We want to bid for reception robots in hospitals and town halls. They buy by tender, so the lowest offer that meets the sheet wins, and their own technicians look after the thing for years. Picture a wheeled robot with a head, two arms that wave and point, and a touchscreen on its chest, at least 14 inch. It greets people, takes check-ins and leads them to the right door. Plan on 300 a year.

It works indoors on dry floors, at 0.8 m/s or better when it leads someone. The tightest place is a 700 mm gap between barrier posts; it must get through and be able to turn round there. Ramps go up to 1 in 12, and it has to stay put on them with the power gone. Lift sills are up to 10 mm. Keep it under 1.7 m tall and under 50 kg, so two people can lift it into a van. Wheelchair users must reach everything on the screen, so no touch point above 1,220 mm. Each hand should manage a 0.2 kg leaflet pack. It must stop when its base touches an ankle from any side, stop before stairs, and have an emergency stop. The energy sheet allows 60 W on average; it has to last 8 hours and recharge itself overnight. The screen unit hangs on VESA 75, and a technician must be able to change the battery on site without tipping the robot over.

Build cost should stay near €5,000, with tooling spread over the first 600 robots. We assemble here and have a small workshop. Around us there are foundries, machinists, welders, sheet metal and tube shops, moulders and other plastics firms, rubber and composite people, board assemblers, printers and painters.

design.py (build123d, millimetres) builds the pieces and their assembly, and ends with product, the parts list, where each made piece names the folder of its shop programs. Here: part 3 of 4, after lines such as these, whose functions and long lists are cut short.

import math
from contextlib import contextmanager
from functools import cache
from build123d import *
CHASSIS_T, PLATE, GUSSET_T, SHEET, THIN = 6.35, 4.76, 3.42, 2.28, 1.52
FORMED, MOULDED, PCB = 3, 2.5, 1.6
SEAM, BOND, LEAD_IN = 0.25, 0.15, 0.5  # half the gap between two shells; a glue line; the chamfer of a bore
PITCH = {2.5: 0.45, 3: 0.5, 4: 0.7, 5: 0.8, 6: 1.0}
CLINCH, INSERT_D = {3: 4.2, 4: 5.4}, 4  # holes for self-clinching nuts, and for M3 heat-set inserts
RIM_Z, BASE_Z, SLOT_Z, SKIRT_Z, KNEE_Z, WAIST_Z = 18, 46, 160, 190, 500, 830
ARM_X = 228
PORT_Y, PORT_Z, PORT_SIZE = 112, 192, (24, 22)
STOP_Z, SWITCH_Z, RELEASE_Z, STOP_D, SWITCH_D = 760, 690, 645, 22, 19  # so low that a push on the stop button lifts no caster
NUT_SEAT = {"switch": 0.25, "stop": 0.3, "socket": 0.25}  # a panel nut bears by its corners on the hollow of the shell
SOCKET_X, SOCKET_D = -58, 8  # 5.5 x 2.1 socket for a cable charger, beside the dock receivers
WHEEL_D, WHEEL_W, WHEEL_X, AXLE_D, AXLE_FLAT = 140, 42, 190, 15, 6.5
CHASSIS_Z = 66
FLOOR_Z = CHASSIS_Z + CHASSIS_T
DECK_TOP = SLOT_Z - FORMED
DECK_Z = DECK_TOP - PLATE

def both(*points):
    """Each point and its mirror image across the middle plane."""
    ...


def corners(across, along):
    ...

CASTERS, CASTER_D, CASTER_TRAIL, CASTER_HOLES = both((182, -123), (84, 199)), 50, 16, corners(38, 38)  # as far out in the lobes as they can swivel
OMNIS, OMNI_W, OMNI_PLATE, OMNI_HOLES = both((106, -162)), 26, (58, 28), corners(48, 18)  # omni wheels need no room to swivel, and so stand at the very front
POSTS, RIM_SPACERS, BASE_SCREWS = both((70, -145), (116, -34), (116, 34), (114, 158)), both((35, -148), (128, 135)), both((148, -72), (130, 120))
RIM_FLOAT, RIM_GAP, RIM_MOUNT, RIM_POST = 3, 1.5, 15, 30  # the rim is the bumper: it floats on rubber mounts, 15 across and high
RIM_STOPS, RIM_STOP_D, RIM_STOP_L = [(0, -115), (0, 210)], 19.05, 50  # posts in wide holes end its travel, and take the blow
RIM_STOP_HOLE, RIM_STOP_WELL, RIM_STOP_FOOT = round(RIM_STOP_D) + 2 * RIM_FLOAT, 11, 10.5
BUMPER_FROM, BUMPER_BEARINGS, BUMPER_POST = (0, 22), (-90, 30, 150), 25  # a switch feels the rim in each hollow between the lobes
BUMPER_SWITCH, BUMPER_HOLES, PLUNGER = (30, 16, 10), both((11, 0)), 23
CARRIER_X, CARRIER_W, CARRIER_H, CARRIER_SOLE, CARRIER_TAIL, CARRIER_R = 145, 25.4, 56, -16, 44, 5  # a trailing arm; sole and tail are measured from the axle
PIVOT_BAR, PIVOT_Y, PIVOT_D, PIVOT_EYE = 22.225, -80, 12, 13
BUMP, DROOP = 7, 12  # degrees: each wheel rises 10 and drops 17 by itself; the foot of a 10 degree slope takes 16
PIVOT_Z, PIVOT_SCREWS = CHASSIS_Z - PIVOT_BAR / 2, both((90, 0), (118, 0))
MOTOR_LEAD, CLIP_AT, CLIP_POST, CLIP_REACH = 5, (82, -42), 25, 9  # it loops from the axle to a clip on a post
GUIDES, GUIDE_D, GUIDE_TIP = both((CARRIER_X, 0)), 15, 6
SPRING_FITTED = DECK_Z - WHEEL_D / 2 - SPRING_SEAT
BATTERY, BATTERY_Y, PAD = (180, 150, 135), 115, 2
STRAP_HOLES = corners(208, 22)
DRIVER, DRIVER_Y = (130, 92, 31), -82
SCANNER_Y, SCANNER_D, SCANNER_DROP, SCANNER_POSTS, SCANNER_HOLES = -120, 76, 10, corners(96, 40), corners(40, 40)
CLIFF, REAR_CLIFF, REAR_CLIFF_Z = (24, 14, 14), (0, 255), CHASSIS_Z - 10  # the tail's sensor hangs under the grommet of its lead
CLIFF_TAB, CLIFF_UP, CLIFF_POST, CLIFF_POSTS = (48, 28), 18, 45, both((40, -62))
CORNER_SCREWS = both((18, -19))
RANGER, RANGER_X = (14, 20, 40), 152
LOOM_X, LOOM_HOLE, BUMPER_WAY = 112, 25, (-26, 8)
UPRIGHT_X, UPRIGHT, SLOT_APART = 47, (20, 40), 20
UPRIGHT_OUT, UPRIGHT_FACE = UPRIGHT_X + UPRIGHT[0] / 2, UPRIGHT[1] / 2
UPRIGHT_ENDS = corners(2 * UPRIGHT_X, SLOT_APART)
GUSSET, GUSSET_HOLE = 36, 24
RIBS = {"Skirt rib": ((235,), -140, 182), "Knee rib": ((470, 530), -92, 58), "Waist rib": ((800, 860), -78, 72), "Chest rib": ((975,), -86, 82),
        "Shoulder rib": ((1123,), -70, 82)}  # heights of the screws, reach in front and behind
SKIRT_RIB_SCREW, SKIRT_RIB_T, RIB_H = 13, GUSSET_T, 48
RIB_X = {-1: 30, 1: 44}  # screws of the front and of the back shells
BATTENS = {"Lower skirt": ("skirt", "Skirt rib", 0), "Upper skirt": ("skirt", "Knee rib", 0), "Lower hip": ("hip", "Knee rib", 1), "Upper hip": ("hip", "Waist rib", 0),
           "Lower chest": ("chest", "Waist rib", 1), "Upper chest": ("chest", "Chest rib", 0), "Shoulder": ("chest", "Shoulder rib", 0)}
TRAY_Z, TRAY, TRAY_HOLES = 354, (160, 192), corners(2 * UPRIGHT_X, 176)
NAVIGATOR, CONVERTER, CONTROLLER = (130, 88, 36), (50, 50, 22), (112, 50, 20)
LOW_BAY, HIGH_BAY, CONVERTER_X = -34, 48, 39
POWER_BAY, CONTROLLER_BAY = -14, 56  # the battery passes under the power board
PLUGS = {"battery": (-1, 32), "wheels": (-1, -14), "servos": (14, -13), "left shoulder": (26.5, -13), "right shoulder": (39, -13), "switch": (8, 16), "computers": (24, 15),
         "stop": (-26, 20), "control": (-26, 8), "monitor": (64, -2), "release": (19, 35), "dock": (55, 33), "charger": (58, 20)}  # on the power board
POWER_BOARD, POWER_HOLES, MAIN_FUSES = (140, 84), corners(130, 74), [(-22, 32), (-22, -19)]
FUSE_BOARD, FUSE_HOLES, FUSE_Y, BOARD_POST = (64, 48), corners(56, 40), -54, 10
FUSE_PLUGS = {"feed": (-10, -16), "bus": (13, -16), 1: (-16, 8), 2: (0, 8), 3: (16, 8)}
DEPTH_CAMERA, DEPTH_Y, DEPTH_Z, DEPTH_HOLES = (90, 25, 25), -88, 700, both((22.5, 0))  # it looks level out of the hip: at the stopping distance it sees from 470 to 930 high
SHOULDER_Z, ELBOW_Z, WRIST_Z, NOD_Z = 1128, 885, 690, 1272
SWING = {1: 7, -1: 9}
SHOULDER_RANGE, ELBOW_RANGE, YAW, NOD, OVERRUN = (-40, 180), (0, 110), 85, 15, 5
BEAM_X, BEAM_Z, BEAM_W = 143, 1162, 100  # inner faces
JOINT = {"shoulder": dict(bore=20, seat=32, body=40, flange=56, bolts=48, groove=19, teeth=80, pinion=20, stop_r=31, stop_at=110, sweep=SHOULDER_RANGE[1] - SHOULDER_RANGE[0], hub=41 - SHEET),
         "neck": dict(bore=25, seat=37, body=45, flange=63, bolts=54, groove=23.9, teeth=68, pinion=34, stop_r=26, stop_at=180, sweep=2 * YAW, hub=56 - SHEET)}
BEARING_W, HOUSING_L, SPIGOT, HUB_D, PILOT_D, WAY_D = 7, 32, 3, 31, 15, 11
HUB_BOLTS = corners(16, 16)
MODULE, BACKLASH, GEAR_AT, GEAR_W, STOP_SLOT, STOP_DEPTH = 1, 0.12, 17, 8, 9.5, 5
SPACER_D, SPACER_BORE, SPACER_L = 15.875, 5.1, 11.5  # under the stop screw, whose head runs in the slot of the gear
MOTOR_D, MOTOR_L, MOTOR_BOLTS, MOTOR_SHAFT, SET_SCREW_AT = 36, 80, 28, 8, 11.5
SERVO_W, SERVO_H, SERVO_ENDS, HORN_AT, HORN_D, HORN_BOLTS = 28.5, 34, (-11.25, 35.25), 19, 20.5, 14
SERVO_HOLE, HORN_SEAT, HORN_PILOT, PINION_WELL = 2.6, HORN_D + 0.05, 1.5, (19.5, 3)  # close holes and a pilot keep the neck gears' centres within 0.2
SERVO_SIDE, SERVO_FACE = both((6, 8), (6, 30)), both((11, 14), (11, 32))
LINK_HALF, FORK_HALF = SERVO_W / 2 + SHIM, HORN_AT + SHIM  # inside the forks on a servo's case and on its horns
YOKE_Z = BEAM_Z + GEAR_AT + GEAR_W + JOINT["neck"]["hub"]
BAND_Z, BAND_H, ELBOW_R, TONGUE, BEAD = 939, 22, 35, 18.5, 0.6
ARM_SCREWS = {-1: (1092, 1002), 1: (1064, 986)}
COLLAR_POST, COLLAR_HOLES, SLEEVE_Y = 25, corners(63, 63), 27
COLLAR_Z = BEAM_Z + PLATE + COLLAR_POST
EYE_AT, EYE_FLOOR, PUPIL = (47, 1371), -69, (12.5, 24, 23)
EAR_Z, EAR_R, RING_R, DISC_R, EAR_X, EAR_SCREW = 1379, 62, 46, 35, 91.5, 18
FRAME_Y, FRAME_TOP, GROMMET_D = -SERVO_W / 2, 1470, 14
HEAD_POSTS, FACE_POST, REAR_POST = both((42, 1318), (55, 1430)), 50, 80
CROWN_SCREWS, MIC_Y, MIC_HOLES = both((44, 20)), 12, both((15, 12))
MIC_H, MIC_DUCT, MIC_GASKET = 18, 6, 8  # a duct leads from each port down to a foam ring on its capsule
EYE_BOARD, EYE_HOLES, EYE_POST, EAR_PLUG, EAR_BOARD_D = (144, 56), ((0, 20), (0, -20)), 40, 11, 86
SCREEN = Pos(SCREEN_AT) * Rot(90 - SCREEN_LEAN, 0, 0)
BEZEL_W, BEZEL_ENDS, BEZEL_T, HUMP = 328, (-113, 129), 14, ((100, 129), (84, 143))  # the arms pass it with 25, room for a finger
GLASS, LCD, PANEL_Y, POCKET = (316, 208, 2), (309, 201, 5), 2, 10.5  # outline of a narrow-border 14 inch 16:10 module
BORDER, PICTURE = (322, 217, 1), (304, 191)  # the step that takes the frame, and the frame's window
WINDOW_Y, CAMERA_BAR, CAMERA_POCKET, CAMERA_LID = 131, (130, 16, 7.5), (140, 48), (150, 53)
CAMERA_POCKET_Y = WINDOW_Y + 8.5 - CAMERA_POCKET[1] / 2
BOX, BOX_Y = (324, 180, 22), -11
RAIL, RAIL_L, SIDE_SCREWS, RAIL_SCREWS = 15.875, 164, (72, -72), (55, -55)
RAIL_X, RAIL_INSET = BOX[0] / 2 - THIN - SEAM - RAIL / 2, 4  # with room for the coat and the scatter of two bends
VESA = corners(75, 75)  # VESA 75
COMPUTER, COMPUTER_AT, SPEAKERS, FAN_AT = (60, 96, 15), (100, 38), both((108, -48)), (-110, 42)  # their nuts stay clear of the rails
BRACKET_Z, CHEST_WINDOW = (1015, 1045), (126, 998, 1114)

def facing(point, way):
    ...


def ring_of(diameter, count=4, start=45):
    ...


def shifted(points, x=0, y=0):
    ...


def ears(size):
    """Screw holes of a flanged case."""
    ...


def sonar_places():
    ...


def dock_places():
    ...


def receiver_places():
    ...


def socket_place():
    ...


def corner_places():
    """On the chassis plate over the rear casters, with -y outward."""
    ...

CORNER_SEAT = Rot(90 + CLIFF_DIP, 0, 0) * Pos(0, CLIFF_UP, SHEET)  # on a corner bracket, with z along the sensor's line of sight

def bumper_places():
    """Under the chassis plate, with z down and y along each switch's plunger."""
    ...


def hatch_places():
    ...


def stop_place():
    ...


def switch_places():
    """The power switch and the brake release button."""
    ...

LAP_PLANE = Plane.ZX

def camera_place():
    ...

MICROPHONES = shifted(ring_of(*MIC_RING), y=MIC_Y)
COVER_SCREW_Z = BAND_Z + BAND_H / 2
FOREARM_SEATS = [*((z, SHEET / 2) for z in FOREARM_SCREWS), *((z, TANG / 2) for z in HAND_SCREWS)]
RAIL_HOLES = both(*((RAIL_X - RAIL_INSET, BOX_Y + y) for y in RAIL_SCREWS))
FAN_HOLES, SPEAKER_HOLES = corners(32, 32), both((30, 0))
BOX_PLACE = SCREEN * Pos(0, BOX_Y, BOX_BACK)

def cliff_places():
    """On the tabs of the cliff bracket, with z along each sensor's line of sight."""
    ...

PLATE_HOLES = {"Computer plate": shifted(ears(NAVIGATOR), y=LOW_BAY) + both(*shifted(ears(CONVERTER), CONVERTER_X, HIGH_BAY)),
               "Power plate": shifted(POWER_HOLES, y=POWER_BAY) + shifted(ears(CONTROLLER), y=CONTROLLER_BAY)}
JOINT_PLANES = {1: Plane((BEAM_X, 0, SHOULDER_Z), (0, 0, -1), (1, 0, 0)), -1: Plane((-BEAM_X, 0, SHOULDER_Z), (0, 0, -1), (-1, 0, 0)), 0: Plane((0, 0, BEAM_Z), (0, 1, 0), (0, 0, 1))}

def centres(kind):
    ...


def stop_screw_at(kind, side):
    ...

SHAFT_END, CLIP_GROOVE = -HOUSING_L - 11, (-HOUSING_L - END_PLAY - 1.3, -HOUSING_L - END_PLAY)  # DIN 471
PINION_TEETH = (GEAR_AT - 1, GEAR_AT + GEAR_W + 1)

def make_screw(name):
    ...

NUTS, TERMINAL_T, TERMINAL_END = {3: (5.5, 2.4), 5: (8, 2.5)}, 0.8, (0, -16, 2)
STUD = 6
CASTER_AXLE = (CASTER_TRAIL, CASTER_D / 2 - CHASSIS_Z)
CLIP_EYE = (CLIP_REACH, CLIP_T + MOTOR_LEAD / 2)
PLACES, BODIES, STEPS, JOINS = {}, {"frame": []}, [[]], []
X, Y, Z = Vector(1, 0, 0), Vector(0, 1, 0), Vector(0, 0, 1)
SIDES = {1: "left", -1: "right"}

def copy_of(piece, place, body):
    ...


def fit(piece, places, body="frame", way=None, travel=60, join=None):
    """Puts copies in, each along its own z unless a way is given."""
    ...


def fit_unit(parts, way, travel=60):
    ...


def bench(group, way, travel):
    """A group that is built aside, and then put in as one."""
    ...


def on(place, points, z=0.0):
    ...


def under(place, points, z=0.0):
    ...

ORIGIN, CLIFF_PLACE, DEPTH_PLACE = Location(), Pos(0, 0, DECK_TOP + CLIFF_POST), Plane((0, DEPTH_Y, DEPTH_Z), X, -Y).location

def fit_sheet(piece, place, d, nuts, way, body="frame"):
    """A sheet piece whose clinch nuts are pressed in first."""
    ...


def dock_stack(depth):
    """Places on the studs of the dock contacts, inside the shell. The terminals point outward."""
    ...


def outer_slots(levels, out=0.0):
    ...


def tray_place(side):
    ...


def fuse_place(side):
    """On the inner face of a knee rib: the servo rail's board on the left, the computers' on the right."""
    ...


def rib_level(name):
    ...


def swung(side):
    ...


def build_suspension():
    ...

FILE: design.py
def fit_casters():
    for k, (x, y) in enumerate(CASTERS, 1):
        at = Pos(x, y, CHASSIS_Z)
        fit_unit([("Caster plate", at, "frame"), ("Caster fork", at, f"fork {k}"), ("Caster wheel", at * Pos(0, *CASTER_AXLE) * Rot(0, 90, 0), f"caster wheel {k}")], -Z)
        fit("M4x8 screw", under(at, CASTER_HOLES, -2), travel=80)
    for k, at in enumerate(on(ORIGIN, OMNIS, CHASSIS_Z), 1):
        fit_unit([("Omni fork", at, "frame"), ("Omni wheel", at * Pos(0, 0, CASTER_AXLE[1]) * Rot(0, 90, 0), f"omni wheel {k}")], -Z)
        fit("M4x8 screw", under(at, OMNI_HOLES, -2), travel=80)


def fit_cliff_sensors(bracket, seats):
    for seat in seats:
        fit("M3 clinch nut", under(seat, ears(CLIFF), -SHEET), travel=6, join=(bracket, "press"))
        fit_case("Cliff sensor", seat, CLIFF, way=Plane(seat).y_dir)


def build_bumper():
    """Each plunger is set to the rim before this is screwed on."""
    for place in bumper_places():
        fit("M3x25 standoff", on(place, BUMPER_HOLES))
        fit("Bumper switch", place * Pos(0, 0, BUMPER_POST))
        fit("M3x16 screw", on(place, BUMPER_HOLES, BUMPER_POST + BUMPER_SWITCH[2]))
    for place in under(ORIGIN, RIM_STOPS, CHASSIS_Z):
        fit("Rim stop", place, travel=80)
        fit("M6x16 screw", place * Pos(0, 0, RIM_STOP_FOOT), travel=80)
    fit("M4x30 standoff", under(ORIGIN, RIM_SPACERS, CHASSIS_Z), travel=80)
    fit("Rim mount", under(ORIGIN, RIM_SPACERS, CHASSIS_Z - RIM_POST))
    fit("Rim", ORIGIN, way=-Z)
    fit("M4x8 screw", under(ORIGIN, RIM_SPACERS, RIM_Z - 0.1))  # a formed floor stays a little thicker than its walls


def build_base():
    plate = fit("Chassis plate", Pos(0, 0, CHASSIS_Z))
    fit("Chassis grommet", on(ORIGIN, [REAR_CLIFF, BUMPER_WAY], FLOOR_Z), travel=15)
    for side in SIDES:
        fit("Edge guard", Pos(0, 0, CHASSIS_Z) * Rot(0, 0, 90 - 90 * side), way=X * side, join=(plate, "glue"))
    for side in SIDES:  # each upright and post is screwed fast before the next is set up
        fit("Upright", Pos(side * UPRIGHT_X, 0, FLOOR_Z))
        fit("M5x16 screw", under(ORIGIN, [(x, y) for x, y in UPRIGHT_ENDS if x * side > 0], CHASSIS_Z), travel=90)
    for post in POSTS:
        fit("Deck post", Pos(*post, FLOOR_Z))
        fit("M5x16 screw", under(ORIGIN, [post], CHASSIS_Z), travel=90)
    build_suspension()
    fit_casters()
    fit("Suspension spring", on(ORIGIN, GUIDES, DECK_Z - SPRING_FITTED))
    fit("M3x10 standoff", under(Pos(REAR_CLIFF), ears(CLIFF), CHASSIS_Z))
    fit_case("Cliff sensor", *under(ORIGIN, [REAR_CLIFF], REAR_CLIFF_Z), CLIFF)
    for hand, place in zip(SIDES.values(), corner_places()):
        with bench(f"{hand} corner sensor", Z, 60):
            fit_cliff_sensors(fit("Corner bracket", place), [place * CORNER_SEAT])
        fit("M3x8 screw", on(place, CORNER_SCREWS, SHEET))
    fit_case("Wheel driver", Pos(0, DRIVER_Y, FLOOR_Z), DRIVER)
    bay = Pos(0, BATTERY_Y, FLOOR_Z)
    fit("Battery tray", bay, travel=100)
    fit("M4x6 screw", on(bay, STRAP_HOLES, THIN), travel=100)
    with bench("deck", Z, 1080):
        deck = Pos(0, SCANNER_Y, DECK_Z)
        fit("Deck", Pos(0, 0, DECK_Z))
        for guide in GUIDES:
            fit("Suspension guide", Pos(*guide, DECK_Z), way=-Z)
            fit("M5x16 screw", Pos(*guide, DECK_TOP))
        fit("Deck grommet", on(ORIGIN, both((LOOM_X, 0)), DECK_TOP), travel=15)
        fit("M3x10 standoff", under(deck, SCANNER_POSTS))
        fit("Scanner plate", deck * Pos(0, 0, -SCANNER_DROP), way=-Z)
        fit("Laser scanner", deck * Pos(0, 0, -SCANNER_DROP))
        fit("M3x6 screw", under(deck, SCANNER_POSTS + SCANNER_HOLES, -SCANNER_DROP - SHEET))
    fit("M5x16 screw", on(ORIGIN, POSTS, DECK_TOP), travel=80)
    with bench("base shell", Z, 1150):
        shell = fit("Base shell", ORIGIN)
        fit("Ultrasonic head", sonar_places(), travel=30, join=(shell, "glue"))
        fit("Dock contact", dock_places(), travel=30)
        for piece, depth in (("M5 nut", 0), ("Ring terminal", NUTS[5][1]), ("M5 nut", NUTS[5][1] + TERMINAL_T)):
            fit(piece, dock_stack(depth), travel=20)
        fit("Dock receiver", receiver_places(), travel=30, join=(shell, "glue"))
        fit("Charge socket", socket_place(), travel=30)
        fit("Charge socket nut", under(socket_place(), [(0, 0)], -FORMED - NUT_SEAT["socket"]), travel=20)
        fit("Side range sensor", on(ORIGIN, both((RANGER_X, PORT_Y)), SLOT_Z), join=(shell, "glue"))
    fit("M4x8 screw", on(ORIGIN, BASE_SCREWS, SLOT_Z))
    fit("M4x45 standoff", on(ORIGIN, CLIFF_POSTS, DECK_TOP))
    with bench("cliff sensors", Z, 60):
        fit_cliff_sensors(fit("Cliff bracket", CLIFF_PLACE), [CLIFF_PLACE * place for place in cliff_places()])
    fit("M4x8 screw", on(CLIFF_PLACE, CLIFF_POSTS, SHEET))
    build_bumper()


def fit_case(piece, place, size, way=None):
    fit(piece, place, way=way, travel=90)
    fit("M3x8 screw", on(place, ears(size), 3), travel=90)


def rib_place(name, side):
    return Pos(0, 0, rib_level(name)) * Rot(0, 90 - 90 * side, 0)


def fit_board(piece, place, holes):
    fit("M3x10 standoff", on(place, holes))
    fit(piece, place * Pos(0, 0, BOARD_POST))
    fit("M3x6 screw", on(place, holes, BOARD_POST + PCB))


def fit_ribs(name):
    """A gauge rod that stands on the deck sets their height."""
    heights, _, back = RIBS[name]
    for side, hand in SIDES.items():
        with bench(f"{hand} {name.lower()}", X * side, 60):
            place = rib_place(name, side)
            rib = fit(name, place)
            fit("M4 clinch nut", [place * facing((RIB_X[1], back - SHEET, z - rib_level(name)), -Y) for z in heights], travel=6, join=(rib, "press"))
            if name == "Knee rib":
                fit("M3 clinch nut", under(fuse_place(side), FUSE_HOLES, -SHEET), travel=6, join=(rib, "press"))
                fit_board("Fuse board", fuse_place(side), FUSE_HOLES)
        fit("M4x8 screw", [slot for slot in outer_slots([rib_level(name)], SHEET) if slot.position.X * side > 0])


def fit_skirt_ribs(half):
    slots = outer_slots([rib_level("Skirt rib") + k * SKIRT_RIB_SCREW for k in (-1, 1)], SKIRT_RIB_T)
    for side in SIDES:
        fit("Rear skirt rib" if half > 0 else "Front skirt rib", rib_place("Skirt rib", side), way=X * side if half > 0 else Z)
        fit("M4x8 screw", [slot for slot in slots if slot.position.Y * half > 0 and slot.position.X * side > 0])


def fit_battery():
    """It goes in from behind, over the base shell, so it is changed with only the back of the skirt, two ribs and the strap off."""
    bay, strap = Pos(0, BATTERY_Y, FLOOR_Z + THIN), Pos(0, BATTERY_Y, DECK_TOP)
    STEPS[-1].append({"put": [battery := copy_of("Battery", bay, "frame")], "path": [[0, 0, round(SLOT_Z - FLOOR_Z - THIN) + 3], [0, 260, 0]]})
    fit("Battery pad", bay * Pos(0, 0, BATTERY[2]), join=(battery, "glue"))
    fit("Battery strap", strap)
    fit("M4x6 screw", on(strap, STRAP_HOLES, THIN))
    fit_skirt_ribs(1)

def build_column():
    skirt, *whole = RIBS
    levels = [DECK_TOP + GUSSET_HOLE, rib_level(skirt) - SKIRT_RIB_SCREW, rib_level(skirt) + SKIRT_RIB_SCREW, *map(rib_level, whole), *BRACKET_Z]
    nuts = outer_slots(levels) + outer_slots([DEPTH_Z])[:2] + on(tray_place(-1), TRAY_HOLES) + on(tray_place(1), TRAY_HOLES)
    for z in sorted({round(nut.position.Z) for nut in nuts}):
        fit("Slot nut", [nut for nut in nuts if round(nut.position.Z) == z], way=Z, travel=BEAM_Z + 20 - z)
    fit("Gusset", [Rot(0, 0, turn) * Pos(UPRIGHT_OUT, 0, DECK_TOP) for turn in (0, 180)])
    fit("M4x8 screw", on(ORIGIN, corners(2 * (UPRIGHT_OUT + GUSSET_HOLE), SLOT_APART), DECK_TOP + GUSSET_T) + outer_slots(levels[:1], GUSSET_T))
    fit_skirt_ribs(-1)
    for name in whole:
        fit_ribs(name)
    for side, name in SIDES.items():
        fit_sheet(f"{name.capitalize()} screen bracket", BOX_PLACE, 4, under(ORIGIN, [(x, y) for x, y in VESA if x * side > 0], -SHEET), X * side)
        fit("M4x8 screw", [slot for slot in outer_slots(BRACKET_Z, SHEET) if slot.position.X * side > 0])
    with bench("depth camera", X, 60):
        fit("Depth camera bracket", Pos(0, 0, DEPTH_Z))
        fit("Depth camera", DEPTH_PLACE)
        fit("M3x6 screw", under(DEPTH_PLACE, DEPTH_HOLES, -SHEET))
    fit("M4x8 screw", outer_slots([DEPTH_Z], SHEET)[:2])
    for side, plate in ((-1, "Computer plate"), (1, "Power plate")):
        fit_sheet(plate, tray_place(side), 3, under(ORIGIN, PLATE_HOLES[plate]), Y * side)
        fit("M4x8 screw", on(tray_place(side), TRAY_HOLES, SHEET))
    front, back = (tray_place(side) * Pos(0, 0, SHEET) for side in (-1, 1))
    fit_case("Navigation computer", front * Pos(0, LOW_BAY), NAVIGATOR)
    for place in on(front, both((CONVERTER_X, HIGH_BAY))):
        fit_case("Converter", place, CONVERTER)
    fit_case("Chassis controller", back * Pos(0, CONTROLLER_BAY), CONTROLLER)
    fit_board("Power board", back * Pos(0, POWER_BAY), POWER_HOLES)


def fit_servo(place, case, horn, way, travel=60):
    fit_unit([("Servo case", place, case), ("Servo horn", place, horn)], way, travel)


def build_geared_joint(side):
    kind, at, out = "shoulder" if side else "neck", JOINT_PLANES[side].location, JOINT_PLANES[side].z_dir
    name, size = kind.capitalize(), JOINT[kind]
    link, pinion = (f"{SIDES[side]} upper arm", f"{SIDES[side]} pinion") if side else ("neck", "neck pinion")
    angle = -side * SWING.get(side, 0)
    turning, drive = at * Rot(0, 0, 180 + angle), at * Pos(centres(kind), 0)
    meshing = drive * Rot(0, 0, 180 + 180 / size["pinion"] - angle * size["teeth"] / size["pinion"])
    with bench(f"{link} bearings", -out, 20):
        housing, rings = fit(f"{name} housing", at), []
        for z, way in ((SPIGOT - BEARING_W, out), (-HOUSING_L, -out)):
            rings.append(fit_unit([(f"{name} bearing outer", at * Pos(0, 0, z), "frame"), (f"{name} bearing inner", at * Pos(0, 0, z), link)], way, 20))
            JOINS.append([rings[-1][0], housing, "press"])
    fit("M4x10 screw", on(at, ring_of(size["bolts"]), PLATE))
    fit("Stop spacer", on(at, stop_screw_at(kind, side), PLATE))
    fit("Stop screw", on(at, stop_screw_at(kind, side), PLATE + SPACER_L))
    shaft = fit(f"{name} shaft", turning, link, travel=80)
    JOINS.extend([inner, shaft, "glue"] for _, inner in rings)
    fit(f"{name} circlip", turning * Pos(0, 0, CLIP_GROOVE[1]), link, -out, 20)
    fit(f"{name} encoder ring", at, link, -out, 20, (shaft, "glue"))
    fit(f"{name} encoder reader", at, "frame", -out, 25, (housing, "glue"))
    if side:
        fit_unit([("Gearmotor", drive, "frame"), ("Gearmotor shaft", meshing, pinion)], -out, 35)
        fit("M3x8 screw", on(drive, ring_of(MOTOR_BOLTS), PLATE))
        fit("Pinion key", meshing, pinion, Plane(meshing).x_dir, 8)
        fit("Shoulder pinion", meshing, pinion)
        fit("M4x4 set screw", meshing * Pos(-MOTOR_SHAFT / 2 - 4, 0, SET_SCREW_AT) * Rot(0, -90, 0), pinion)
    else:
        drop = Pos(0, 0, -SERVO_H / 2)
        fit_unit([("Servo case", drive * drop, "frame"), ("Servo horn", meshing * drop, pinion)], -out)
        fit("M2.5x8 screw", on(drive, SERVO_FACE, PLATE))
        fit("Neck pinion", meshing, pinion)
        fit("M2.5x25 screw", on(meshing, ring_of(HORN_BOLTS), PINION_TEETH[1] - PINION_WELL[1]), pinion)
    fit(f"{name} gear", turning * Pos(0, 0, GEAR_AT), link)
    fit(f"{name} hub", turning * Pos(0, 0, GEAR_AT + GEAR_W), link)


def build_shells():
    """Battens are bonded in a jig, which holds the shell by its trimmed edges and each batten by its screw holes."""
    for side, half in ((-1, "front"), (1, "back")):
        if side > 0:
            fit_battery()
        for name in ("skirt", "hip", "chest"):
            seats = []
            with bench(f"{name} {half}", Y * side, 320):
                shell = fit(f"{name.capitalize()} {half}", ORIGIN)
                for batten, (_, rib, level) in ((key, value) for key, value in BATTENS.items() if value[0] == name):
                    fit(f"{batten} {half} batten", ORIGIN, way=Y * -side, travel=260, join=(shell, "glue"))
                    heights, front, back = RIBS[rib]
                    seats += both((RIB_X[side], back + 5 if side > 0 else front + (SKIRT_RIB_T if rib == "Skirt rib" else SHEET), heights[level]))
                for k, hand in SIDES.items() if side < 0 else ():
                    lap, place = (f"{hand} skirt lap", ORIGIN) if name == "skirt" else (f"{name} lap", Rot(0, 0, 90 - 90 * k))
                    fit(lap.capitalize(), place * LAP_PLANE.location, way=X * -k, travel=20, join=(shell, "glue"))
                if (name, half) == ("chest", "front"):
                    fit("Chest trim", ORIGIN, way=-Y, travel=120, join=(shell, "glue"))  # on double-sided tape
                elif (name, half) == ("skirt", "back"):
                    fit("Hatch insert", hatch_places(), travel=20, join=(shell, "press"))
                    fit("Service hatch", ORIGIN, way=Y, travel=150)
                    fit("M3x6 screw", [place * Pos(0, 0, 2 + BOND) for place in hatch_places()])
                elif (name, half) == ("hip", "back"):
                    fit("Stop button", stop_place())
                    fit("Stop button nut", under(stop_place(), [(0, 0)], -FORMED - NUT_SEAT["stop"]), travel=40)
                    for button, place in zip(("Power switch", "Brake release button"), switch_places()):
                        fit(button, place)
                        fit("Power switch nut", under(place, [(0, 0)], -FORMED - NUT_SEAT["switch"]), travel=40)
            fit("3.9x13 screw" if side < 0 else "M4x10 screw", [facing(seat, Y) for seat in seats], travel=100)


def horn_shims(x, z):
    return [facing((x + side * HORN_AT, 0, z), X * side) for side in SIDES]


def horn_screws(x, z):
    return [facing((x + side * (FORK_HALF + SHEET), u, z + v), X * side) for side in SIDES for u, v in ring_of(HORN_BOLTS)]


def side_screws(x, y, z):
    return [facing((x + u, y, z + v), Y * y) for u, v in SERVO_SIDE]


def build_head():
    fit_sheet("Neck yoke", Pos(0, 0, YOKE_Z), 3, under(ORIGIN, [(0, SLEEVE_Y), (0, -SLEEVE_Y)]), Z, "neck")
    fit("M4x70 screw", on(ORIGIN, HUB_BOLTS, YOKE_Z + SHEET), "neck", travel=120)
    fit("Neck cable liner", JOINT_PLANES[0].location, "neck", travel=140, join=("Neck hub-1", "press"))
    fit_servo(Plane((0, 0, NOD_Z), Y, X).location, "head", "neck", Z)
    fit("Horn shim", horn_shims(0, NOD_Z), "neck", Z)
    fit("M2.5x6 screw", horn_screws(0, NOD_Z), "neck")
    fit("Neck sleeve", Pos(0, 0, NOD_Z), "neck", travel=100)
    fit("M3x8 screw", on(ORIGIN, [(0, SLEEVE_Y), (0, -SLEEVE_Y)], YOKE_Z + SHEET + MOULDED), "neck", travel=80)
    front = Plane((0, FRAME_Y - SHEET, 0), X, -Y).location
    with bench("head frame", -Y, 80):
        frame = fit("Head frame", ORIGIN, "head")
        fit("M3 clinch nut", under(front, shifted(EYE_HOLES, y=EYE_AT[1]), -SHEET), "head", travel=6, join=(frame, "press"))
        fit("Grommet", [facing((side * EAR_X, 0, EAR_Z), X * side) for side in SIDES], "head", travel=15)
        array = fit("Microphone array", Pos(0, MIC_Y, FRAME_TOP), "head")
        fit("M3x6 screw", under(ORIGIN, MIC_HOLES, FRAME_TOP - SHEET), "head")
        fit("Microphone gasket", on(ORIGIN, MICROPHONES, FRAME_TOP + MIC_H), "head", travel=15, join=(array, "glue"))
        fit("M3x40 standoff", on(front, shifted(EYE_HOLES, y=EYE_AT[1])), "head")
        fit("Eye light board", front * Pos(0, EYE_AT[1], EYE_POST), "head")
        fit("M3x6 screw", on(front, shifted(EYE_HOLES, y=EYE_AT[1]), EYE_POST + PCB), "head")
    fit("M2.5x6 screw", side_screws(0, FRAME_Y - SHEET, NOD_Z), "head")
    for side in SIDES:  # two screws from inside draw the disc against ring, board and cover
        ear = Plane((side * EAR_X, 0, EAR_Z), Z, X * side).location
        fit("Ear cover", ear, "head")
        fit("Ear light board", ear * Pos(0, 0, MOULDED + 2), "head")
        fit("Ear ring", ear, "head")
        fit("Ear disc", ear, "head")
        fit("2.9x16 screw", under(ear, both((EAR_SCREW, 0)), -SHEET), "head", travel=30)
    with bench("face", -Y, 150):
        face = fit("Face shell", ORIGIN, "head")
        fit("M3 insert", under(front, HEAD_POSTS, FACE_POST), "head", travel=80, join=(face, "press"))
        fit("M3x50 standoff", under(front, HEAD_POSTS, FACE_POST), "head", travel=80)
        for side, name in SIDES.items():
            cup = fit(f"{name.capitalize()} eye cup", ORIGIN, "head", -Y, join=(face, "glue"))
            fit("Pupil", Plane((side * EYE_AT[0], EYE_FLOOR, EYE_AT[1]), X, -Y).location, "head", join=(cup, "glue"))
    fit("M3x80 standoff", under(front, HEAD_POSTS[2:], -SHEET), "head")
    with bench("crown", Z, 80):
        crown = fit("Crown", ORIGIN, "head")
        bezel = fit("Camera bezel", camera_place(), "head", join=(crown, "glue"))
        fit("Head camera", camera_place(), "head", -Plane(camera_place()).z_dir, join=(bezel, "glue"))
    fit("2.9x13 screw", under(ORIGIN, CROWN_SCREWS, FRAME_TOP - SHEET), "head", travel=25)
    fit("M3x80 standoff", under(front, HEAD_POSTS[:2], -SHEET), "head")
    fit("Rear head shell", ORIGIN, "head", Y.rotate(Axis.X, -3.2), 150)
    fit("M3x8 screw", under(front, HEAD_POSTS, -SHEET - REAR_POST - MOULDED), "head")


def build_screen():
    floor, out = BOX_PLACE * Pos(0, 0, THIN), Plane(SCREEN).z_dir
    with bench("screen box", out, 60):
        fit("Screen box", BOX_PLACE)
        for unit, at, holes, flange, screw in (("Application computer", COMPUTER_AT, ears(COMPUTER), 3, "M3x10"), *(("Speaker", at, SPEAKER_HOLES, 3, "M3x10") for at in SPEAKERS), ("Fan", FAN_AT, FAN_HOLES, 10, "M3x16")):
            fit(unit, floor * Pos(at))
            fit(f"{screw} screw", under(floor * Pos(at), holes, -THIN))
            fit("M3 nut", on(floor * Pos(at), holes, flange))
    fit("M4x6 screw", on(floor, VESA))
    with bench("display", out, 60):
        bezel = fit("Screen bezel", SCREEN)
        fit("Screen rail", [SCREEN * Pos(side * RAIL_X, BOX_Y, -BEZEL_T - RAIL / 2) * Rot(0, 0, 90 - 90 * side) for side in SIDES], way=-out)
        fit("M3x12 screw", on(SCREEN, RAIL_HOLES, -POCKET))
        fit("Touch panel", SCREEN * Pos(0, PANEL_Y, -BORDER[2]), join=(bezel, "glue"))  # panel, frame and camera lid lie on double-sided tape
        fit("Screen frame", SCREEN * Pos(0, 0, -BORDER[2]), join=(bezel, "glue"))
        fit("Camera bar", SCREEN * Pos(0, WINDOW_Y, 2 - BEZEL_T), way=-out)
        fit("Camera lid", SCREEN * Pos(0, CAMERA_POCKET_Y - 1, -BEZEL_T), way=-out, join=(bezel, "glue"))
    fit("M3x8 screw", [SCREEN * facing((side * BOX[0] / 2, BOX_Y + y, -BEZEL_T - RAIL / 2), X * side) for side in SIDES for y in SIDE_SCREWS], travel=12)


def build_arm(side):
    name, at, x = SIDES[side].capitalize(), swung(side), side * ARM_X
    upper, fore, back, down = f"{SIDES[side]} upper arm", f"{SIDES[side]} forearm", Plane(at).y_dir, -Plane(at).z_dir
    seat = LINK_HALF + SHEET + MOULDED

    def screws(piece, places, body, travel=60):
        fit(piece, [at * place for place in places], body, travel=travel)

    nuts = [facing((x, half * LINK_HALF, z), Y * -half) for half, z in (*((1, z) for z in ARM_SCREWS[1]), (1, COVER_SCREW_Z), (-1, COVER_SCREW_Z))]
    fit_sheet(f"{name} upper link", at, 3, nuts, X * side, upper)
    screws("M4x55 screw", [facing((x - side * HORN_AT, y, SHOULDER_Z + z), X * side) for y, z in HUB_BOLTS], upper, 100)
    fit("Shoulder cable liner", JOINT_PLANES[side].location, upper, travel=130, join=(f"Shoulder hub-{1 if side > 0 else 2}", "press"))
    fit_servo(at * Plane((x, 0, ELBOW_Z), Y * side, X * side).location, upper, fore, down)
    for half in (-1, 1):
        fit("Case shim", at * Plane((x, half * SERVO_W / 2, ELBOW_Z), X * -half, Y * half).location, upper, down)
        screws("M2.5x6 screw", side_screws(x, half * (LINK_HALF + SHEET), ELBOW_Z), upper)
    fit("Forearm link", at * Pos(x, 0, ELBOW_Z), fore, down)
    fit("Horn shim", [at * place for place in horn_shims(x, ELBOW_Z)], fore, -back)
    screws("M2.5x6 screw", horn_screws(x, ELBOW_Z), fore, 20)
    for half in (1, -1):
        fit("Elbow cover", at * Pos(x, 0, ELBOW_Z) * Rot(0, 0, 90 - 90 * half), upper, back * half)
        screws("M3x8 screw", [facing((x, half * seat, COVER_SCREW_Z), Y * half)], upper)
    band = fit("Arm band", at * Pos(x, 0, BAND_Z), upper, down, 220)
    JOINS.extend([band, cover, "snap"] for cover in BODIES[upper] if cover.startswith("Elbow cover"))
    fit(f"{name} upper arm front", at, upper, -back)
    screws("2.9x13 screw", [facing((x, -LINK_HALF, z), Y) for z in ARM_SCREWS[-1]], upper)
    fit(f"{name} upper arm back", at, upper, back)
    screws("M3x8 screw", [facing((x, seat, z), Y) for z in ARM_SCREWS[1]], upper)
    fit("Forearm front", at * Pos(x - ARM_X, 0, 0), fore, -back)
    fit(f"{name} hand", at, fore, back)
    fit("Forearm back", at * Pos(x - ARM_X, 0, 0), fore, back)
    for screw, seats in (("2.9x16 screw", FOREARM_SEATS[:2]), ("2.9x25 screw", FOREARM_SEATS[2:])):
        screws(screw, [facing((x, y + MOULDED, z), Y) for z, y in seats], fore)


def build():
    build_base()
    build_column()
    with bench("shoulder beam", Z, 130):
        fit("Shoulder beam", ORIGIN)
        for side in JOINT_PLANES:
            build_geared_joint(side)
    fit("M5x16 screw", on(ORIGIN, UPRIGHT_ENDS, BEAM_Z + PLATE), travel=100)
    fit("M3x25 standoff", on(ORIGIN, COLLAR_HOLES, BEAM_Z + PLATE), travel=100)
    fit("Neck collar", Pos(0, 0, COLLAR_Z))
    fit("M3x6 screw", on(ORIGIN, COLLAR_HOLES, COLLAR_Z + MOULDED))
    for side in SIDES:
        build_arm(side)
    build_shells()
    build_head()
    build_screen()


def copies(piece, shape=None):
    """Each copy of a piece in its place; a screw is drawn from its standard."""
    shape = shape or make_screw(SCREWS[piece])
    return [place * shape for place in PLACES[piece]]


# ================================================================ parts list
WHITE, GREY, BLACK, ALU, ZINC = "#f4f1ee paint", "#6c6c70 paint", "black plastic", "aluminium", "zinc steel"
EYE_TINT, EAR_TINT = "#6fe9ff plastic", "#1f3fc4 plastic"  # tinted opal acrylic, lit from behind
MADE = {
    "Chassis plate": ("mild steel S235", ZINC),
    "Deck": ("aluminium 5052-H32", ALU),
    "Deck post": ("aluminium 6061-T6", ALU),
    "Suspension guide": ("acetal (POM)", BLACK),
    "Suspension spring": ("spring steel", "blackened steel"),
    "Wheel carrier": ("aluminium 6061-T6", ALU),
    "Battery tray": ("aluminium 5052-H32", ALU),
    "Battery strap": ("aluminium 5052-H32", ALU),
    "Scanner plate": ("aluminium 5052-H32", ALU),
    "Computer plate": ("aluminium 5052-H32", ALU),
    "Power plate": ("aluminium 5052-H32", ALU),
    "Front skirt rib": ("mild steel S235", ZINC),
    "Knee rib": ("aluminium 5052-H32", ALU),
    "Waist rib": ("aluminium 5052-H32", ALU),
    "Chest rib": ("aluminium 5052-H32", ALU),
    "Left upper link": ("aluminium 5052-H32", ALU),
    "Right upper link": ("aluminium 5052-H32", ALU),
    "Forearm link": ("aluminium 5052-H32", ALU),
    "Neck yoke": ("aluminium 5052-H32", ALU),
    "Head frame": ("aluminium 5052-H32", ALU),
    "Upright": ("aluminium 6063-T6", ALU),
    "Gusset": ("mild steel S235", ZINC),
    "Shoulder beam": ("mild steel S235", ZINC),
    "Left screen bracket": ("mild steel S235", ZINC),
    "Right screen bracket": ("mild steel S235", ZINC),
    "Shoulder housing": ("aluminium 6061-T6", ALU),
    "Shoulder shaft": ("steel C45", "blackened steel"),
    "Shoulder hub": ("aluminium 6061-T6", ALU),
    "Shoulder gear": ("steel C45", "blackened steel"),
    "Shoulder pinion": ("steel C45", "blackened steel"),
    "Neck housing": ("aluminium 6061-T6", ALU),
    "Neck shaft": ("steel C45", "blackened steel"),
    "Neck hub": ("aluminium 6061-T6", ALU),
    "Neck gear": ("steel C45", "blackened steel"),
    "Neck pinion": ("steel C45", "blackened steel"),
    "Rim": ("ABS", GREY),
    "Base shell": ("ABS", WHITE),
    "Skirt front": ("ABS", WHITE),
    "Skirt back": ("ABS", WHITE),
    "Hip front": ("ABS", WHITE),
    "Hip back": ("ABS", WHITE),
    "Chest front": ("ABS", WHITE),
    "Chest back": ("ABS", WHITE),
    "Service hatch": ("ABS", WHITE),
    "Chest trim": ("ABS", GREY),
    "Lower skirt front batten": ("ABS", "white plastic"),
    "Lower skirt back batten": ("ABS", "white plastic"),
    "Upper skirt front batten": ("ABS", "white plastic"),
    "Upper skirt back batten": ("ABS", "white plastic"),
    "Lower hip front batten": ("ABS", "white plastic"),
    "Lower hip back batten": ("ABS", "white plastic"),
    "Upper hip front batten": ("ABS", "white plastic"),
    "Upper hip back batten": ("ABS", "white plastic"),
    "Lower chest front batten": ("ABS", "white plastic"),
    "Lower chest back batten": ("ABS", "white plastic"),
    "Upper chest front batten": ("ABS", "white plastic"),
    "Upper chest back batten": ("ABS", "white plastic"),
    "Dock contact": ("brass C360", "nickel"),
    "Neck collar": ("ABS", WHITE),
    "Neck sleeve": ("ABS", WHITE),
    "Face shell": ("ABS", WHITE),
    "Rear head shell": ("ABS", WHITE),
    "Crown": ("ABS", WHITE),
    "Camera bezel": ("ABS", BLACK),
    "Left eye cup": ("acrylic", EYE_TINT),
    "Right eye cup": ("acrylic", EYE_TINT),
    "Pupil": ("ABS", BLACK),
    "Ear cover": ("ABS", WHITE),
    "Ear ring": ("acrylic", EAR_TINT),
    "Ear disc": ("ABS", WHITE),
    "Left upper arm front": ("ABS", WHITE),
    "Right upper arm front": ("ABS", WHITE),
    "Forearm front": ("ABS", WHITE),
    "Left upper arm back": ("ABS", WHITE),
    "Right upper arm back": ("ABS", WHITE),
    "Forearm back": ("ABS", WHITE),
    "Arm band": ("ABS", GREY),
    "Elbow cover": ("ABS", WHITE),
    "Left hand": ("ABS", WHITE),
    "Right hand": ("ABS", WHITE),
    "Screen bezel": ("ABS", WHITE),
    "Camera lid": ("ABS", WHITE),
    "Screen box": ("aluminium 5052-H32", WHITE),
    "Screen rail": ("aluminium 6061-T6", ALU),
    "Power board": ("FR4", "green plastic"),
    "Eye light board": ("FR4", "white plastic"),
    "Ear light board": ("FR4", "white plastic"),
    "Stop spacer": ("steel C45", "blackened steel"),
    "Rear skirt rib": ("mild steel S235", ZINC),
    "Pivot bar": ("steel C45", "blackened steel"),
    "Corner bracket": ("aluminium 5052-H32", ALU),
    "Depth camera bracket": ("aluminium 5052-H32", ALU),
    "Cliff bracket": ("aluminium 5052-H32", ALU),
    "Shoulder rib": ("aluminium 5052-H32", ALU),
    "Shoulder front batten": ("ABS", "white plastic"),
    "Shoulder back batten": ("ABS", "white plastic"),
    "Left skirt lap": ("ABS", "white plastic"),
    "Right skirt lap": ("ABS", "white plastic"),
    "Hip lap": ("ABS", "white plastic"),
    "Chest lap": ("ABS", "white plastic"),
    "Case shim": ("stainless steel 304", "stainless steel"),
    "Screen frame": ("ABS", WHITE),
    "Fuse board": ("FR4", "green plastic"),
    "Rim stop": ("aluminium 6061-T6", ALU),
}
# Screws in metal threads carry a locking patch, which is not drawn
SCREWS = {**{f"{size} screw": f"ISO4762 {size}" for size in ("M2.5x6", "M2.5x8", "M2.5x25", "M4x55", "M4x70", "M6x16")},
          **{f"{size} screw": f"ISO7380 {size}" for size in ("M3x6", "M3x8", "M3x10", "M3x12", "M3x16", "M4x6", "M4x8", "M4x10", "M5x10", "M5x16")},
          **{f"{size} screw": f"TAPPING {size}" for size in ("2.9x13", "2.9x16", "2.9x25", "3.9x13")},
          **{f"{size} set screw": f"ISO4026 {size}" for size in ("M4x4", "M6x10")}, "Stop screw": "ISO4762 M5x16"}


def bought(name, grams, finish=BLACK, material="ABS", threads=(), **more):
    return {"bought": name, "grams": grams, "finish": finish, "material": material, "threads": list(threads), **more}


def thread(d, start, end, male=False):
    return {"male": male, "d": d, "pitch": PITCH.get(d, 1), "from": list(start), "to": list(end)}


def threads_at(d, points, z0, z1):
    return [thread(d, (x, y, z0), (x, y, z1)) for x, y in points]


CASTER = "swivel caster 50 mm, polyurethane, plate 50 x 50, 35 kg"
OMNI = "omni wheel 50 mm, two rows of polyurethane rollers, in a fixed fork, 30 kg"
HUB_MOTOR = "brushless hub motor 24 V 100 W, 140 mm tyre, 4 N m, with Hall sensors, encoder and spring-applied brake 24 V 2.5 N m"  # with the drag of the casters the brakes hold on 10 degrees; they lift no caster in a stop
GEARMOTOR = "brushless gear motor 36 mm, 24 V 25 W at 3000 rpm, 27:1, 1.6 N m, keyed shaft, with CAN driver and 5 V encoder input"
SERVO = "bus servo 12 V 12 W, 350:1, 4 N m stall, with absolute encoder and idler bearing"
STOP_BUTTON, POWER_SWITCH = "emergency stop button 22 mm, two NC contacts, 24 V 3 A", "latching push switch 19 mm, 24 V 10 A"
BOUGHT = {
    "Caster plate": bought(CASTER, 70, ZINC, "steel"),
    "Caster fork": bought(CASTER, 60, ZINC, "steel"),
    "Caster wheel": bought(CASTER, 45, "dark grey plastic", "PA6"),
    "Omni fork": bought(OMNI, 60, ZINC, "steel"),
    "Omni wheel": bought(OMNI, 50, "dark grey plastic", "PA6"),
    "Hub motor stator": bought(HUB_MOTOR, 1500, "steel", "steel"),
    "Hub motor wheel": bought(HUB_MOTOR, 1400, "black rubber", "aluminium"),
    "Pivot bush": bought("flanged plain bearing bush 12 x 14 x 12, bronze, PTFE lined", 5, "bronze", "bronze"),
    "Pivot washer": bought("large washer ISO 7093 M5, 5.3 x 15 x 1.2", 1.5, ZINC, "steel"),
    "Pinion key": bought("parallel key DIN 6885 A 2 x 2 x 14", 0.4, "steel", "steel"),
    "Horn shim": bought("shim washer DIN 988 17 x 24 x 0.3", 0.5, "steel", "steel"),
    "Gearmotor": bought(GEARMOTOR, 390, "steel", "steel", threads_at(3, ring_of(MOTOR_BOLTS), 0, -7)),
    "Gearmotor shaft": bought(GEARMOTOR, 20, "steel", "steel"),
    "Servo case": bought(SERVO, 70, BLACK, "aluminium", [*threads_at(2.5, SERVO_FACE, SERVO_H / 2, SERVO_H / 2 - 6),
                                                         *(thread(2.5, (side * SERVO_W / 2, y, z), (side * (SERVO_W / 2 - 5), y, z)) for side in SIDES for z, y in SERVO_SIDE)]),
    "Servo horn": bought(SERVO, 14, ALU, "aluminium", [t for side in SIDES for t in threads_at(2.5, ring_of(HORN_BOLTS), side * HORN_AT, side * 13)]),
    **{f"{name} bearing {ring}": {"bought": f"BEARING {number}"} for name, number in (("Shoulder", 6804), ("Neck", 6805)) for ring in ("outer", "inner")},
    **{f"{kind.capitalize()} circlip": bought(f"circlip DIN 471 {size['bore']} x 1.2", 1.5, "blackened steel", "spring steel", flexible=True) for kind, size in JOINT.items()},
    **{f"{kind.capitalize()} encoder ring": bought(f"magnetic encoder ring, bore {size['bore']}", 10, "blackened steel", "steel") for kind, size in JOINT.items()},
    "Shoulder encoder reader": bought(f"absolute encoder reader 5 V 0.2 W in a {JOINT['shoulder']['body']} mm cap", 14),
    "Neck encoder reader": bought(f"absolute encoder reader 12 V 0.2 W, RS-485, in a {JOINT['neck']['body']} mm cap", 14),
    "Battery": bought("LiFePO4 battery pack 25.6 V 20 Ah, 40 A, with BMS protection, thermistor, and a charge gauge on isolated RS-485", 5000, "#28508c plastic"),
    "Wheel driver": bought("two-channel hub motor driver 24 V, 2 x 15 A, CAN, with brake outputs and a brake release input", 420, "black paint", "aluminium"),
    "Navigation computer": bought("fanless navigation computer 12 V 12 W", 550, ALU, "aluminium"),
    "Chassis controller": bought("chassis controller 12 V 2 W with inertial unit, USB, CAN, RS-485, 5 V sensor ports, a bumper input, six 36 V sense inputs and four relay outputs", 110),
    "Converter": bought("DC-DC converter 24 V to 12 V, 10 A", 120, ALU, "aluminium"),
    "Application computer": bought("application computer 12 V 10 W with audio amplifier, Ethernet, Wi-Fi, three USB ports and a dimmed 12 V output", 180, ALU, "aluminium"),
    "Cliff sensor": bought("infrared time-of-flight cliff sensor 5 V 0.4 W, 2 degree beam", 6),
    "Depth camera": bought("depth camera 90 x 25 x 25, 87 x 58 degrees, 0.2 to 3 m, USB 5 V 2 W", 72, threads=threads_at(3, DEPTH_HOLES, 0, 5)),
    "Bumper switch": bought("limit switch NC, 30 V 0.1 A, with an adjustable plunger: trips in 0.5, overtravel 4", 9),
    "Rim mount": bought("rubber mount 15 x 15, M4 male-female, 7 N/mm in shear", 7, "black rubber", "rubber NR",
                        [thread(4, (0, 0, 0), (0, 0, -STUD), True), thread(4, (0, 0, RIM_MOUNT), (0, 0, RIM_MOUNT - STUD))]),
    "Charge socket": {"bought": "JACK 5.5x2.1"},
    "Charge socket nut": bought("panel nut M8 x 1", 3, "nickel", "brass", threads_at(SOCKET_D, [(0, 0)], 0, 4)),
    "Dock receiver": bought("infrared docking receiver 12 mm, 5 V 0.05 W", 3),
    "Side range sensor": bought("infrared range sensor 5 V 0.1 W", 9),
    "Laser scanner": bought("laser scanner 5 V 2.5 W, 25 m", 190, threads=threads_at(3, SCANNER_HOLES, 0, 6)),
    "Ultrasonic head": bought("closed ultrasonic sensor head 18 mm, 5 V 0.05 W, addressed on a looped-through RS-485 bus", 7, WHITE),
    "Stop button": bought(STOP_BUTTON, 40, "#c0281e plastic", threads=[thread(STOP_D, (0, 0, 0), (0, 0, -38), True)]),
    "Stop button nut": bought("panel nut M22 x 1", 2, threads=threads_at(STOP_D, [(0, 0)], 0, 4)),
    "Power switch": bought(POWER_SWITCH, 25, "stainless steel", "stainless steel", [thread(SWITCH_D, (0, 0, 0), (0, 0, -30), True)]),
    "Brake release button": bought("momentary push button 19 mm, 24 V 3 A", 25, "stainless steel", "stainless steel", [thread(SWITCH_D, (0, 0, 0), (0, 0, -30), True)]),
    "Power switch nut": bought("panel nut M19 x 1", 6, "nickel", "brass", threads_at(SWITCH_D, [(0, 0)], 0, 4)),
    "Touch panel": bought("14 inch 16:10 touch display with cover glass, 12 V 8 W", 780, "#8fb8f0 plastic", "glass"),
    "Camera bar": bought("depth and face camera module, USB 5 V 2 W", 35),
    "Speaker": bought("speaker 50 mm, 4 ohm 5 W", 55, "black paint", "steel"),
    "Fan": bought("fan 40 x 10, 12 V 0.6 W", 14),
    "Head camera": bought("camera module with 12 mm lens barrel, USB 5 V 1 W", 8),
    "Microphone array": bought("six-microphone array, USB 5 V 1 W", 35, threads=threads_at(3, shifted(MIC_HOLES, y=-MIC_Y), 0, 6)),
    "Slot nut": bought("T-slot nut M4, slot 6, self-holding by a sprung ball", 2.5, ZINC, "steel", threads_at(4, [(0, 0)], -0.6, -5.2)),
    **{f"{kind.capitalize()} cable liner": bought("silicone sleeve grommet for an 11 mm bore, cut to length", 2, "black rubber", "silicone") for kind in JOINT},
    "Grommet": bought("rubber grommet for a 14 mm hole", 0.5, "black rubber", "rubber"),
    "Deck grommet": bought("rubber grommet for a 25 mm hole", 2, "black rubber", "rubber"),
    "Chassis grommet": bought("rubber grommet for a 14 mm hole in 6 mm plate", 1, "black rubber", "rubber"),
    "Edge guard": bought("self-adhesive rubber edge channel for 6 mm plate, cut to length", 4, "black rubber", "rubber EPDM"),
    "Cable clip": bought("P-clip for a 5 mm cable, M3", 0.5, material="PA6"),
    "Ring terminal": bought("crimp ring terminal M5, tinned", 1, "nickel", "copper"),
    "Battery pad": bought("self-adhesive foam pad 160 x 36 x 3", 3, "black rubber", "foam"),  # drawn squeezed by a third
    "Microphone gasket": bought("self-adhesive closed-cell foam ring 8 x 3 x 3", 0.05, "black rubber", "foam"),  # drawn squeezed by a third
    "M3 nut": {"bought": "ISO10511 M3"},
    "M5 nut": {"bought": "ISO4035 M5"},
    **{f"M{d} clinch nut": {"bought": f"CLINCH M{d}"} for d in CLINCH},
    "M3 insert": {"bought": "INSERT M3x4"},
    "Hatch insert": {"bought": "INSERT M3x3"},
    **{f"M{d}x{length} standoff": bought(f"hexagon standoff M{d} x {length}, male-female", round(length * d * d / 42), "brass", "brass",
                                         [thread(d, (0, 0, 0), (0, 0, -STUD), True), thread(d, (0, 0, length), (0, 0, length - 8))])
       for d, length in ((3, SCANNER_DROP), (3, COLLAR_POST), (3, EYE_POST), (3, FACE_POST), (3, REAR_POST), (4, RIM_POST), (4, CLIFF_POST))},
    **{name: {"bought": standard} for name, standard in SCREWS.items()},
}


# ================================================================ motion
def hinge(name, on_body, moves, at, axis, limits=None):
    return {"name": name, "type": "hinge", "on": on_body, "moves": moves, "at": list(at), "axis": list(axis), **({"range": list(limits)} if limits else {})}


def on_arm(side, x, y, z):
    return list((swung(side) * Pos(side * x, y, z)).position)


def drive(joint, case, output, number, rated, peak, speed, brake=False):
    return {"joint": joint, "by": [f"{case}-{number}", f"{output}-{number}"], "rated": rated, "peak": peak, "speed": speed, "brake": brake}


JOINTS = [hinge("neck yaw", "frame", "neck", (0, 0, BEAM_Z), Z, (-YAW, YAW)),
          hinge("neck pinion", "frame", "neck pinion", (0, centres("neck"), BEAM_Z), Z),
          hinge("neck pitch", "neck", "head", (0, 0, NOD_Z), X, (-NOD, NOD))]
COUPLES = [{"follows": "neck pinion", "drive": "neck yaw", "ratio": -JOINT["neck"]["teeth"] / JOINT["neck"]["pinion"], "between": ["Neck pinion-1", "Neck gear-1"]}]
DRIVES = [drive("neck yaw", "Servo case", "Servo horn", 1, 2, 7, 90), drive("neck pitch", "Servo case", "Servo horn", 4, 1.2, 4, 60)]
STOPS, SPRINGS = [], []
for number, (side, hand) in enumerate(SIDES.items(), 1):
    JOINTS += [hinge(f"{hand} suspension", "frame", f"{hand} carrier", (side * CARRIER_X, PIVOT_Y, PIVOT_Z), X, (-DROOP, BUMP)),  # the wheel drops only where the floor falls away under it
               hinge(f"{hand} wheel", f"{hand} carrier", f"{hand} wheel", (side * WHEEL_X, 0, WHEEL_D / 2), X),
               hinge(f"{hand} shoulder", "frame", f"{hand} upper arm", (side * BEAM_X, 0, SHOULDER_Z), -X, [end - SWING[side] for end in SHOULDER_RANGE]),
               hinge(f"{hand} pinion", "frame", f"{hand} pinion", (side * BEAM_X, 0, SHOULDER_Z - centres("shoulder")), -X),
               hinge(f"{hand} elbow", f"{hand} upper arm", f"{hand} forearm", on_arm(side, ARM_X, 0, ELBOW_Z), -X, ELBOW_RANGE)]
    COUPLES.append({"follows": f"{hand} pinion", "drive": f"{hand} shoulder", "ratio": -JOINT["shoulder"]["teeth"] / JOINT["shoulder"]["pinion"], "between": [f"Shoulder pinion-{number}", f"Shoulder gear-{number}"]})
    DRIVES += [drive(f"{hand} wheel", "Hub motor stator", "Hub motor wheel", number, 4, 10, 820, brake=True),  # 1 m/s
               drive(f"{hand} shoulder", "Gearmotor", "Gearmotor shaft", number, 6, 12, 60), drive(f"{hand} elbow", "Servo case", "Servo horn", number + 1, 1.2, 4, 70)]
    STOPS += [{"joint": f"{hand} suspension", "at": -DROOP, "between": [f"Wheel carrier-{number}", "Chassis plate-1"]},
              {"joint": f"{hand} suspension", "at": BUMP, "between": [f"Wheel carrier-{number}", f"Suspension guide-{number}"]}]
    SPRINGS.append({"copy": f"Suspension spring-{number}", "from": ["frame", [side * CARRIER_X, 0, DECK_Z]], "to": [f"{hand} carrier", [side * CARRIER_X, 0, DECK_Z - SPRING_FITTED]]})
for number, (x, y) in enumerate(CASTERS, 1):
    JOINTS += [hinge(f"swivel {number}", "frame", f"fork {number}", (x, y, CHASSIS_Z - 10), Z), hinge(f"caster {number}", f"fork {number}", f"caster wheel {number}", (x, y + CASTER_TRAIL, CASTER_D / 2), X)]
JOINTS += [hinge(f"omni {number}", "frame", f"omni wheel {number}", (x, y, CASTER_D / 2), X) for number, (x, y) in enumerate(OMNIS, 1)]


# ================================================================ cables
def lead(d, *route, finish="black rubber"):
    """A cable through points; a body's name among them holds for the points after it."""
    body, stops = "frame", []
    for item in route:
        if isinstance(item, str):
            body = item
        else:
            stops.append((body, Vector(item)))
    ways = [(b[1] - a[1]).normalized() for a, b in zip(stops, stops[1:])]
    spans = [(b[1] - a[1]).length for a, b in zip(stops, stops[1:])]
    headings = [ways[0], *((a * p + b * q).normalized() for a, b, p, q in zip(ways, ways[1:], spans, spans[1:])), ways[-1]]
    return {"d": d, "finish": finish, "through": [[body, [round(v, 2) for v in point], [round(v, 3) for v in heading]] for (body, point), heading in zip(stops, headings)]}


def pair(d, apart, *route):
    """A red and a black core side by side."""
    return [lead(d, *(Vector(point) + Vector(apart) * k for point in route), finish=finish) for k, finish in ((0.5, "#b0261e rubber"), (-0.5, "black rubber"))]


PORTS_Z = TRAY_Z + CONTROLLER_BAY + CONTROLLER[1] / 2  # top of the chassis controller


def plug(name, straight=24):
    """Out of a plug on the power board."""
    x, z, y = -PLUGS[name][0], TRAY_Z + POWER_BAY + PLUGS[name][1], UPRIGHT_FACE + SHEET + BOARD_POST + PCB
    return (x, y, z), (x, y + straight, z)


def fuse_plug(side, name):
    """Out of a plug on a fuse board."""
    return [(fuse_place(side) * Pos(*FUSE_PLUGS[name], BOARD_POST + PCB + out)).position for out in (0, 14)]


def port(x):
    """Out of the top of the chassis controller, and in between the uprights."""
    return (x, 34, PORTS_Z), (x, 33, 450), (x, 18, 462)


def mirrored(side, *points):
    return [(side * x, y, z) for x, y, z in points]


def behind(place, depth):
    return (place * Pos(0, 0, -depth)).position


def in_box(*points):
    return [(BOX_PLACE * Pos(point)).position for point in points]

def through_deck(side, x, y):
    """Down through a grommet, beside the way on which the battery is lifted out."""
    return mirrored(side, (LOOM_X + x, y, DECK_TOP + 45), (LOOM_X + x, y, DECK_Z - 2))


def power_cables():
    red, tray = "#b0261e rubber", UPRIGHT_FACE + SHEET
    converter, driver, (switch, release) = -tray - CONVERTER[2], FLOOR_Z + DRIVER[2], switch_places()
    leads = [*pair(4.5, (7, 0, 0), *plug("battery"), (1, 92, 356), (1, 102, 310), (1, 82, 245), (1, 80, FLOOR_Z + THIN + BATTERY[2])),
             lead(8, *plug("wheels", 30), (12, 88, 325), (44, 102, 323), (90, 84, 320), (114, 42, 296), *through_deck(1, -4, -4), (88, -30, 132), (56, -56, 130), (40, -66, driver), finish=red),
             lead(4, *plug("servos"), (6, 78, 340), (60, 72, 352), (96, 40, 376), (100, -35, 395), (70, -72, 402), (CONVERTER_X + 7, -66, 402), (CONVERTER_X, converter, 402), finish=red),
             lead(4, *plug("computers"), (-50, 78, 360), (-96, 46, 376), (-100, -35, 395), (-70, -72, 402), (-CONVERTER_X - 7, -66, 402), (-CONVERTER_X, converter, 402), finish=red),
             *pair(2.6, (4, 0, 0), *plug("switch"), (-9, 72, 376), (-14, 50, 450), (-12, 38, 500), (-14, 38, SWITCH_Z - 40), (-4, 52, SWITCH_Z - 3), behind(switch, 30)),
             lead(2, *plug("release"), (-17, 66, 384), (-3, 64, 436), (0, 42, 500), (0, 42, RELEASE_Z - 30), (0, 58, RELEASE_Z), behind(release, 30), finish=red),
             lead(2, behind(release, 30) + X * 4, (4, 58, RELEASE_Z), (4, 42, RELEASE_Z - 30), (6, 36, 520), (16, 8, 470), (16, 0, 430), (18, 0, 180), (18, -2, 118), (18, -18, 90), (18, DRIVER_Y + DRIVER[1] / 2, 88), finish=red),
             lead(3.5, *plug("stop"), (25, 74, 380), (20, 52, 450), (18, 40, 500), (14, 36, STOP_Z - 50), (6, 38, STOP_Z - 14), (0, 54, STOP_Z), behind(stop_place(), 38)),
             lead(4, *plug("control"), (36, 76, 364), (38, 74, 390), (38, 58, 400), (38, tray + CONTROLLER[2], 400)),
             lead(3, *plug("monitor"), (-62, 72, 354), (-52, 73, 388), (-50, 58, 400), (-50, tray + CONTROLLER[2], 400)),
             lead(3, (24, 80, FLOOR_Z + THIN + BATTERY[2]), (24, 80, 240), (52, 74, 300), (56, 76, 340), (52, 68, 392), (50, 56, 404), (50, tray + CONTROLLER[2], 404)),  # the battery's gauge
             lead(4, *plug("charger"), (-76, 70, 350), (-98, 46, 322), *through_deck(-1, -4, -4), (-104, 14, 138), (-99, 60, 138), (-97, 176, 138), (-88, 203, 136), (-62, 213, 131),
                  (-52, 225, 125), behind(socket_place(), 20), behind(socket_place(), 13), finish=red),
             lead(3, *fuse_plug(-1, 1), (-14, -72, 490), (-9, -64, 420), (-9, -52, 384), (-9, -52, TRAY_Z + LOW_BAY + NAVIGATOR[1] / 2)),
             lead(3, *fuse_plug(-1, 3), (-18, -24, 498), (-22, 0, 474), *port(-26)[::-1])]
    for side in SIDES:
        board, out = fuse_plug(side, "feed")
        leads.append(lead(5, *mirrored(side, (24, -34, TRAY_Z + HIGH_BAY + CONVERTER[1] / 2), (21, out.Y / 5 - 27, 446), (10, out.Y * 0.7 - 10, 465), (15, out.Y + 1, 481)), out, board, finish=red))
    return leads


def sonar_chain(heads):
    leads = []
    for a, b in zip(heads, heads[1:]):
        across = behind(b, 22) - behind(a, 22)
        ease = across.normalized() * min(12, across.length / 4)
        leads.append(lead(2, behind(a, 13), behind(a, 22) + ease, behind(b, 22) - ease, behind(b, 13)))
    return leads


def motor_lead(side):
    """From the driver through its clip, and in a slack arch down the notch into the hollow axle."""
    (x, y), z, axle = (CLIP_AT[0] + CLIP_EYE[0], CLIP_AT[1]), FLOOR_Z + CLIP_POST + CLIP_EYE[1], CARRIER_X - CARRIER_W / 2
    held = [(DRIVER[0] / 2, -74, 98), (DRIVER[0] / 2 + 6, -74, 98), (x - 10, -70, 100), (x - 3, -60, 103), (x, y - 6, z), (x, y, z), (x, y + 4, z), (x - 3, -23, 100), (x + 2, -9, 94)]
    swinging = [(axle - out, back, WHEEL_D / 2 + up) for out, back, up in ((29, 1, 6), (18, 3, 0), (4, 0, 0), (0, 0, 0))]
    return lead(MOTOR_LEAD, *mirrored(side, *held), f"{SIDES[side]} carrier", *mirrored(side, *swinging))


def bumper_cables():
    """Each switch opens at a touch, so that a broken lead stops the robot too."""
    (x, y), low = BUMPER_WAY, CHASSIS_Z - BUMPER_POST - BUMPER_SWITCH[2] / 2
    leads = []
    for place, (u, v), by in zip(bumper_places(), ring_of(5, 3, BUMPER_BEARINGS[0]), ([(x, -14), (-16, -112)], [(-6, 18)], [(-46, 18)])):
        tail = [(place * Pos(0, -BUMPER_SWITCH[1] / 2 - out, CHASSIS_Z - low)).position for out in (10, 0)]
        leads.append(lead(2, *port(u - 16), (x + u + 4, v, 446), (x + u, y + v, 180), (x + u, y + v, 80), (x + u, y + v, 56), *((*at, low + 4) for at in by), *tail))
    return leads
